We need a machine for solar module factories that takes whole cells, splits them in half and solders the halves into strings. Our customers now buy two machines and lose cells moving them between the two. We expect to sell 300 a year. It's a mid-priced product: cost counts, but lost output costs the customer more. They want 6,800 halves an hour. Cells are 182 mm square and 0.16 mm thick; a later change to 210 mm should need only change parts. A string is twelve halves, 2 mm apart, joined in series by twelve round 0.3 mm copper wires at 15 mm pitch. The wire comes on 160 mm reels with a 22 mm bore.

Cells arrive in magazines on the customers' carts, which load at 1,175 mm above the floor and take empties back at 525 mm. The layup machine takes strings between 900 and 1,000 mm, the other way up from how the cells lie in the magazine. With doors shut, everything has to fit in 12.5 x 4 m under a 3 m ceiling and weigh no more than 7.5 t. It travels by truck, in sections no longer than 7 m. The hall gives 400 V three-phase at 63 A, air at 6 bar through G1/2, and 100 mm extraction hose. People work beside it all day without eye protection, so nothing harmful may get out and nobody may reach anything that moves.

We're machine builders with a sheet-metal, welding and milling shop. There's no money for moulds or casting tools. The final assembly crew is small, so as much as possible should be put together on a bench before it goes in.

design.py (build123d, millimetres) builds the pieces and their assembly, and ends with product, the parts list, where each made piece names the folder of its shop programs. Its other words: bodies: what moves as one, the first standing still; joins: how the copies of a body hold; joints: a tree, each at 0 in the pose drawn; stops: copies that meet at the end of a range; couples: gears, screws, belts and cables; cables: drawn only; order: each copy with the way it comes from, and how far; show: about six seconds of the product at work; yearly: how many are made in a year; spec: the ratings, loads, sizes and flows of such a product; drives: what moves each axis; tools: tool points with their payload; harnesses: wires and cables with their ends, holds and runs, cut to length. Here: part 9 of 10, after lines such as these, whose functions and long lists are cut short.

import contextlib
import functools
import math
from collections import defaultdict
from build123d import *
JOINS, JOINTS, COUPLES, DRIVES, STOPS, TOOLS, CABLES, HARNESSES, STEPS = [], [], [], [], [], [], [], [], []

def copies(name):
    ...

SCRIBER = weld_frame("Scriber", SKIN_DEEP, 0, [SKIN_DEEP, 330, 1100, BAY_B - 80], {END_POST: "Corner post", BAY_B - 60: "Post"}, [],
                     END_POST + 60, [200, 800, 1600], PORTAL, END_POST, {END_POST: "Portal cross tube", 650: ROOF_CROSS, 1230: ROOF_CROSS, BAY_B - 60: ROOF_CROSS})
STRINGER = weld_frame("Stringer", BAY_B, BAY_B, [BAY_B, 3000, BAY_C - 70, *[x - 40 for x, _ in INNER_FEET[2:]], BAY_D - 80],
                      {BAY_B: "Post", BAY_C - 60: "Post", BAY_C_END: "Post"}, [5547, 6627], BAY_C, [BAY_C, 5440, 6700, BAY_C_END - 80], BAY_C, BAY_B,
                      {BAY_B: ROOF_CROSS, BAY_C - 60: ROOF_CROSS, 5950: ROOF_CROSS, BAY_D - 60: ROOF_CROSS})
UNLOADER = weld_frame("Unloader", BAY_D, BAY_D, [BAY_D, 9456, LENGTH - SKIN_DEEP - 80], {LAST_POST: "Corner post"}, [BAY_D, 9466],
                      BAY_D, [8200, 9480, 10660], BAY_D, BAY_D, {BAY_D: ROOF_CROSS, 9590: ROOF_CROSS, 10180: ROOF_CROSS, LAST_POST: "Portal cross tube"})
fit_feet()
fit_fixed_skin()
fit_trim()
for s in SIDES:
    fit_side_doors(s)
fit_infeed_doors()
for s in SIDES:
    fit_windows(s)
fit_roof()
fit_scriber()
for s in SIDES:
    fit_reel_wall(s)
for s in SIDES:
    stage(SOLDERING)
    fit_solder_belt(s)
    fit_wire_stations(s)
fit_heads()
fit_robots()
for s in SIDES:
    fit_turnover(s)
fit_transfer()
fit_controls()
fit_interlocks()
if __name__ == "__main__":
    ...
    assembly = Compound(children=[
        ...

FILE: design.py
        *copies("Unloader sole bar"),  # Unloader sole bar
        *copies("Unloader waist rail"),  # Unloader waist rail
        *copies("Unloader cable tray"),  # Unloader cable tray
        *copies("Unloader deck"),  # Unloader deck
        *copies("Bay post"),  # Bay post
        *copies("Unloader roof rail"),  # Unloader roof rail
        *copies("Cross sole bar"),  # Cross sole bar
        *copies("Sole plate"),  # Sole plate
        *copies("Castor sole bar"),  # Castor sole bar
        *copies("Levelling foot"),  # Levelling foot
        *copies("Castor fork"),  # Castor fork
        *copies("Castor wheel"),  # Castor wheel
        *copies("Cap screw M12x25"),  # Cap screw M12x25
        *copies("Coupling nut"),  # Coupling nut
        *copies("Scriber transom"),  # Scriber transom
        *copies("Scriber low surround"),  # Scriber low surround
        *copies("Scriber jamb"),  # Scriber jamb
        *copies("Scriber upper surround"),  # Scriber upper surround
        *copies("Left tall jamb"),  # Left tall jamb
        *copies("Right tall jamb"),  # Right tall jamb
        *copies("Wide surround"),  # Wide surround
        *copies("Narrow surround"),  # Narrow surround
        *copies("Unloader surround"),  # Unloader surround
        *copies("Outfeed surround"),  # Outfeed surround
        *copies("Solder bay jamb"),  # Solder bay jamb
        *copies("Open bay jamb"),  # Open bay jamb
        *copies("Scriber head"),  # Scriber head
        *copies("Reel bay head"),  # Reel bay head
        *copies("Solder bay head"),  # Solder bay head
        *copies("Narrow head"),  # Narrow head
        *copies("Open bay head"),  # Open bay head
        *copies("Rear unloader panel"),  # Rear unloader panel
        *copies("Scriber niche panel"),  # Scriber niche panel
        *copies("Scriber niche"),  # Scriber niche
        *copies("Unloader niche panel"),  # Unloader niche panel
        *copies("Unloader niche"),  # Unloader niche
        *copies("Infeed sill"),  # Infeed sill
        *copies("Infeed transom"),  # Infeed transom
        *copies("Outfeed panel"),  # Outfeed panel
        *copies("Guard rail"),  # Guard rail
        *copies("Guard upright"),  # Guard upright
        *copies("Upper mesh"),  # Upper mesh
        *copies("Guard edging"),  # Guard edging
        *copies("Side mesh"),  # Side mesh
        *copies("Skirt return"),  # Skirt return
        *copies("Scriber skirt"),  # Scriber skirt
        *copies("Button screw M5x10"),  # Button screw M5x10
        *copies("First door skirt"),  # First door skirt
        *copies("Middle door skirt"),  # Middle door skirt
        *copies("Last door skirt"),  # Last door skirt
        *copies("Solder bay skirt"),  # Solder bay skirt
        *copies("Cooling bay skirt"),  # Cooling bay skirt
        *copies("Unloader skirt"),  # Unloader skirt
        *copies("Front infeed leg"),  # Front infeed leg
        *copies("Button screw M6x12"),  # Button screw M6x12
        *copies("Rear infeed leg"),  # Rear infeed leg
        *copies("Portal crown"),  # Portal crown
        *copies("Portal face"),  # Portal face
        *copies("Rear outfeed leg"),  # Rear outfeed leg
        *copies("Outfeed leg web"),  # Outfeed leg web
        *copies("Front outfeed leg"),  # Front outfeed leg
        *copies("Supply grommet"),  # Supply grommet
        *copies("Side flap"),  # Side flap
        *copies("Hinge plate"),  # Hinge plate
        *copies("Face hinge leaf"),  # Face hinge leaf
        *copies("Face hinge wing"),  # Face hinge wing
        *copies("Flap pull"),  # Flap pull
        *copies("Flush latch"),  # Flush latch
        *copies("Scriber door"),  # Scriber door
        *copies("Laser pane"),  # Laser pane
        *copies("Scriber folding leaf"),  # Scriber folding leaf
        *copies("Fold hinge leaf"),  # Fold hinge leaf
        *copies("Fold hinge wing"),  # Fold hinge wing
        *copies("Door seal"),  # Door seal
        *copies("Short handle"),  # Short handle
        *copies("Left tall door"),  # Left tall door
        *copies("Tall pane"),  # Tall pane
        *copies("Tall folding leaf"),  # Tall folding leaf
        *copies("Barrel hinge pin"),  # Barrel hinge pin
        *copies("Barrel hinge socket"),  # Barrel hinge socket
        *copies("Long handle"),  # Long handle
        *copies("Right tall door"),  # Right tall door
        *copies("Right tall folding leaf"),  # Right tall folding leaf
        *copies("Outfeed door"),  # Outfeed door
        *copies("Outfeed pane"),  # Outfeed pane
        *copies("Door pull"),  # Door pull
        *copies("Hidden hinge leaf"),  # Hidden hinge leaf
        *copies("Hidden hinge wing"),  # Hidden hinge wing
        *copies("Scriber low door"),  # Scriber low door
        *copies("Wide door"),  # Wide door
        *copies("Cabinet fan"),  # Cabinet fan
        *copies("Wide latch door"),  # Wide latch door
        *copies("Narrow door"),  # Narrow door
        *copies("Narrow latch door"),  # Narrow latch door
        *copies("Unloader door"),  # Unloader door
        *copies("Infeed flap"),  # Infeed flap
        *copies("Vent baffle"),  # Vent baffle
        *copies("Left infeed door"),  # Left infeed door
        *copies("Infeed pane"),  # Infeed pane
        *copies("Left port leaf"),  # Left port leaf
        *copies("Port hood"),  # Port hood
        *copies("Right infeed door"),  # Right infeed door
        *copies("Right port leaf"),  # Right port leaf
        *copies("Window lintel"),  # Window lintel
        *copies("Sash track"),  # Sash track
        *copies("Window jamb"),  # Window jamb
        *copies("Sash"),  # Sash
        *copies("Slotted pane"),  # Slotted pane
        *copies("Sash pull"),  # Sash pull
        *copies("Sash head track"),  # Sash head track
        *copies("Cap screw M5x50"),  # Cap screw M5x50
        *copies("Cap screw M5x20"),  # Cap screw M5x20
        *copies("Reel bay bearer"),  # Reel bay bearer
        *copies("Robot bay bearer"),  # Robot bay bearer
        *copies("Scriber roof"),  # Scriber roof
        *copies("Exhaust pipe"),  # Exhaust pipe
        *copies("Reel bay roof"),  # Reel bay roof
        *copies("Exhaust stub"),  # Exhaust stub
        *copies("Robot bay roof"),  # Robot bay roof
        *copies("Solder bay roof"),  # Solder bay roof
        *copies("Unloader roof"),  # Unloader roof
        *copies("Tower body"),  # Tower body
        *copies("Amber lens"),  # Amber lens
        *copies("Green lens"),  # Green lens
        *copies("Red lens"),  # Red lens
        *copies("Pendant track"),  # Pendant track
        *copies("Pendant trolley"),  # Pendant trolley
        *copies("Trolley wheels"),  # Trolley wheels
        *copies("Pendant chain"),  # Pendant chain
        *copies("Roof grommet"),  # Roof grommet
        *copies("Front chain driver"),  # Front chain driver
        *copies("Arm base"),  # Arm base
        *copies("Support arm"),  # Support arm
        *copies("Pendant case"),  # Pendant case
        *copies("Coupling lever"),  # Coupling lever
        *copies("Pendant plate"),  # Pendant plate
        *copies("Touch screen"),  # Touch screen
        *copies("Selector switch"),  # Selector switch
        *copies("Green button"),  # Green button
        *copies("Red button"),  # Red button
        *copies("White button"),  # White button
        *copies("Black button"),  # Black button
        *copies("Stop button"),  # Stop button
        *copies("Stop shroud"),  # Stop shroud
        *copies("Rear chain driver"),  # Rear chain driver
        *copies("Return trestle"),  # Return trestle
        *copies("Feed trestle"),  # Feed trestle
        *copies("Elevator post"),  # Elevator post
        *copies("Laser bridge"),  # Laser bridge
        *copies("Fume duct"),  # Fume duct
        *copies("Laser bulkhead"),  # Laser bulkhead
        *copies("Light dam"),  # Light dam
        *copies("Gutter bearer"),  # Gutter bearer
        *copies("Heating laser"),  # Heating laser
        *copies("Notching laser"),  # Notching laser
        *copies("Laser supply"),  # Laser supply
        *copies("Fume extractor"),  # Fume extractor
        *copies("Water unit"),  # Water unit
        *copies("Curtain sender"),  # Curtain sender
        *copies("Curtain receiver"),  # Curtain receiver
        *copies("Carrier rail"),  # Carrier rail
        *copies("Carrier nut block"),  # Carrier nut block
        *copies("Carrier ball screw"),  # Carrier ball screw
        *copies("Carrier servo"),  # Carrier servo
        *copies("Cell bed"),  # Cell bed
        *copies("Dryer plate"),  # Dryer plate
        *copies("Motor roller stator"),  # Motor roller stator
        *copies("Motor roller shell"),  # Motor roller shell
        *copies("Idle roller axle"),  # Idle roller axle
        *copies("Idle roller shell"),  # Idle roller shell
        *copies("Cell belt"),  # Cell belt
        *copies("Split cells"),  # Split cells
        *copies("Chuck pedestal"),  # Chuck pedestal
        *copies("Drip gutter"),  # Drip gutter
        *copies("Cutting chuck"),  # Cutting chuck
        *copies("Cap screw M6x90"),  # Cap screw M6x90
        *copies("Whole cell"),  # Whole cell
        *copies("Elevator rail"),  # Elevator rail
        *copies("Elevator nut block"),  # Elevator nut block
        *copies("Elevator ball screw"),  # Elevator ball screw
        *copies("Elevator servo"),  # Elevator servo
        *copies("Elevator knee"),  # Elevator knee
        *copies("Cap screw M6x20"),  # Cap screw M6x20
        *copies("Elevator platform"),  # Elevator platform
        *copies("Stack lift"),  # Stack lift
        *copies("Stack lift rod"),  # Stack lift rod
        *copies("Lift pad"),  # Lift pad
        *copies("Air knife"),  # Air knife
        *copies("Stack eye"),  # Stack eye
        *copies("Lift conveyor"),  # Lift conveyor
        *copies("Lift conveyor shaft"),  # Lift conveyor shaft
        *copies("Lift conveyor belts"),  # Lift conveyor belts
        *copies("Magazine"),  # Magazine
        *copies("Cell stack"),  # Cell stack
        *copies("Cap screw M8x30"),  # Cap screw M8x30
        *copies("Port conveyor"),  # Port conveyor
        *copies("Port conveyor shaft"),  # Port conveyor shaft
        *copies("Port conveyor belts"),  # Port conveyor belts
        *copies("Notching head"),  # Notching head
        *copies("Focus stage"),  # Focus stage
        *copies("Focus slider"),  # Focus slider
        *copies("Heating head"),  # Heating head
        *copies("Mist nozzle"),  # Mist nozzle
        *copies("Beam shroud"),  # Beam shroud
        *copies("Shroud cap"),  # Shroud cap
        *copies("Cap screw M3x6"),  # Cap screw M3x6
        *copies("Picker angle"),  # Picker angle
        *copies("Short cylinder"),  # Short cylinder
        *copies("Short cylinder slide"),  # Short cylinder slide
        *copies("Walking beam"),  # Walking beam
        *copies("Picker arm"),  # Picker arm
        *copies("Cup spider"),  # Cup spider
        *copies("Return port guard"),  # Return port guard
        *copies("Feed port guard"),  # Feed port guard
        *copies("Wall post"),  # Wall post
        *copies("Reel wall"),  # Reel wall
        *copies("Reel motor"),  # Reel motor
        *copies("Reel mandrel"),  # Reel mandrel
        *copies("Wire reel"),  # Wire reel
        *copies("Tensioner"),  # Tensioner
        *copies("Dancer"),  # Dancer
        *copies("Guide roller"),  # Guide roller
        *copies("Board standoff"),  # Board standoff
        *copies("Reel board"),  # Reel board
        *copies("Plain cheek"),  # Plain cheek
        *copies("Drum bearing outer"),  # Drum bearing outer
        *copies("Drum bearing inner"),  # Drum bearing inner
        *copies("Drive drum"),  # Drive drum
        *copies("Heat barrier"),  # Heat barrier
        *copies("Hot plate"),  # Hot plate
        *copies("Plate heater"),  # Plate heater
        *copies("Plate ledge"),  # Plate ledge
        *copies("Tail roller axle"),  # Tail roller axle
        *copies("Tail roller shell"),  # Tail roller shell
        *copies("Solder belt"),  # Solder belt
        *copies("Drive cheek"),  # Drive cheek
        *copies("Cap screw M6x30"),  # Cap screw M6x30
        *copies("Wire guide"),  # Wire guide
        *copies("Belt gearbox shaft"),  # Belt gearbox shaft
        *copies("Belt servo"),  # Belt servo
        *copies("Cell string"),  # Cell string
        *copies("Holding grid"),  # Holding grid
        *copies("Finger spring"),  # Finger spring
        *copies("Flux trestle"),  # Flux trestle
        *copies("Flux bath"),  # Flux bath
        *copies("Flux felt"),  # Flux felt
        *copies("Clamp stand"),  # Clamp stand
        *copies("Clamp jaw"),  # Clamp jaw
        *copies("Jaw pad"),  # Jaw pad
        *copies("Anvil"),  # Anvil
        *copies("Wire comb"),  # Wire comb
        *copies("Retreat slide"),  # Retreat slide
        *copies("Retreat table"),  # Retreat table
        *copies("Cutter stand"),  # Cutter stand
        *copies("Knife"),  # Knife
        *copies("Holder pad"),  # Holder pad
        *copies("Gripper angle"),  # Gripper angle
        *copies("Gripper lift"),  # Gripper lift
        *copies("Gripper lift table"),  # Gripper lift table
        *copies("Gripper arm"),  # Gripper arm
        *copies("Gripper upper jaw"),  # Gripper upper jaw
        *copies("Gripper lower jaw"),  # Gripper lower jaw
        *copies("Head column"),  # Head column
        *copies("Lamp yoke"),  # Lamp yoke
        *copies("Picker yoke"),  # Picker yoke
        *copies("Grid trestle"),  # Grid trestle
        *copies("Grid conveyor"),  # Grid conveyor
        *copies("Grid conveyor shaft"),  # Grid conveyor shaft
        *copies("Grid conveyor belts"),  # Grid conveyor belts
        *copies("Lamp cylinder"),  # Lamp cylinder
        *copies("Lamp cylinder slide"),  # Lamp cylinder slide
        *copies("Heat break"),  # Heat break
        *copies("Lamp hood"),  # Lamp hood
        *copies("Lamp reflector"),  # Lamp reflector
        *copies("Lamp cable clip"),  # Lamp cable clip
        *copies("Infrared lamp"),  # Infrared lamp
        *copies("Pyrometer"),  # Pyrometer
        *copies("Lamp fan"),  # Lamp fan
        *copies("Earth stud"),  # Earth stud
        *copies("Rodless cylinder"),  # Rodless cylinder
        *copies("Rodless carriage"),  # Rodless carriage
        *copies("Long cylinder"),  # Long cylinder
        *copies("Long cylinder slide"),  # Long cylinder slide
        *copies("Magnet bar"),  # Magnet bar
        *copies("Grid magnet"),  # Grid magnet
        *copies("Camera column"),  # Camera column
        *copies("Camera yoke"),  # Camera yoke
        *copies("Robot pedestal"),  # Robot pedestal
        *copies("Robot table"),  # Robot table
        *copies("Reject trestle"),  # Reject trestle
        *copies("Reject tray"),  # Reject tray
        *copies("Camera"),  # Camera
        *copies("Ring light"),  # Ring light
        *copies("Robot base"),  # Robot base
        *copies("Robot upper arm"),  # Robot upper arm
        *copies("Robot forearm"),  # Robot forearm
        *copies("Robot quill"),  # Robot quill
        *copies("Robot flange"),  # Robot flange
        *copies("Robot hand"),  # Robot hand
        *copies("Cup bar"),  # Cup bar
        *copies("Shear foot"),  # Shear foot
        *copies("Outfeed bed"),  # Outfeed bed
        *copies("Outfeed belt"),  # Outfeed belt
        *copies("Turnover portal"),  # Turnover portal
        *copies("Turnover post"),  # Turnover post
        *copies("Turnover cylinder"),  # Turnover cylinder
        *copies("Turnover cylinder slide"),  # Turnover cylinder slide
        *copies("Actuator hanger"),  # Actuator hanger
        *copies("Bearing hanger"),  # Bearing hanger
        *copies("Beam bearing outer"),  # Beam bearing outer
        *copies("Beam bearing inner"),  # Beam bearing inner
        *copies("Turnover beam"),  # Turnover beam
        *copies("Beam trunnion"),  # Beam trunnion

        *copies("Turnover actuator"),  # Turnover actuator
        *copies("Turnover shaft"),  # Turnover shaft
        *copies("Beam joint"),  # Beam joint
        *copies("Beam stub"),  # Beam stub
        *copies("Gantry tube"),  # Gantry tube
        *copies("Chain trough"),  # Chain trough
        *copies("Delivery bed"),  # Delivery bed
        *copies("Delivery belt"),  # Delivery belt
        *copies("String tray"),  # String tray
        *copies("Gantry actuator"),  # Gantry actuator
        *copies("Gantry servo"),  # Gantry servo
        *copies("Gantry carriage"),  # Gantry carriage
        *copies("Hoist bracket"),  # Hoist bracket
        *copies("Hoist rail"),  # Hoist rail
        *copies("Hoist nut block"),  # Hoist nut block
        *copies("Hoist ball screw"),  # Hoist ball screw
        *copies("Hoist servo"),  # Hoist servo
        *copies("Transfer chain"),  # Transfer chain
        *copies("Transfer driver"),  # Transfer driver
        *copies("Drop bar"),  # Drop bar
        *copies("Transfer beam"),  # Transfer beam
        *copies("Beam plug"),  # Beam plug
        *copies("Beam ejector"),  # Beam ejector
        *copies("Cabinet end wall"),  # Cabinet end wall
        *copies("Vacuum blower"),  # Vacuum blower
        *copies("Robot controller"),  # Robot controller
        *copies("Power plate"),  # Power plate
        *copies("Power duct"),  # Power duct
        *copies("Main breaker"),  # Main breaker
        *copies("Long din rail"),  # Long din rail
        *copies("Safety contactor"),  # Safety contactor
        *copies("Switched breakers"),  # Switched breakers
        *copies("Standing breakers"),  # Standing breakers
        *copies("Power supply"),  # Power supply
        *copies("Short din rail"),  # Short din rail
        *copies("Terminal strip"),  # Terminal strip
        *copies("Fuse block"),  # Fuse block
        *copies("Heater controller"),  # Heater controller
        *copies("Control plate"),  # Control plate
        *copies("Control duct"),  # Control duct
        *copies("Safety controller"),  # Safety controller
        *copies("Controller"),  # Controller
        *copies("Bus station"),  # Bus station
        *copies("Vision computer"),  # Vision computer
        *copies("Drive plate"),  # Drive plate
        *copies("Servo drive"),  # Servo drive
        *copies("Air plate"),  # Air plate
        *copies("Air service unit"),  # Air service unit
        *copies("Valve island"),  # Valve island
        *copies("Bay scanner"),  # Bay scanner
        *copies("Main switch"),  # Main switch
        *copies("Main switch handle"),  # Main switch handle
        *copies("Guard lock"),  # Guard lock
        *copies("Infeed door post"),  # Infeed door post
        *copies("Door lock"),  # Door lock
        *copies("Port lock rail"),  # Port lock rail
        *copies("Cover switch"),  # Cover switch
        *copies("Stop box"),  # Stop box
        *copies("Scriber door post"),  # Scriber door post
        *copies("Tall door post"),  # Tall door post
        *copies("Sash lock"),  # Sash lock
        *copies("Lock target"),  # Lock target
    ])

ORDER = [step for _, step in sorted(STEPS, key=lambda entry: entry[0])]
ORDER[0] = {"put": ORDER[0]["put"]}
product = {
    "name": "Solar cell scriber and multi-busbar stringer, two lanes",
    "yearly": 300,
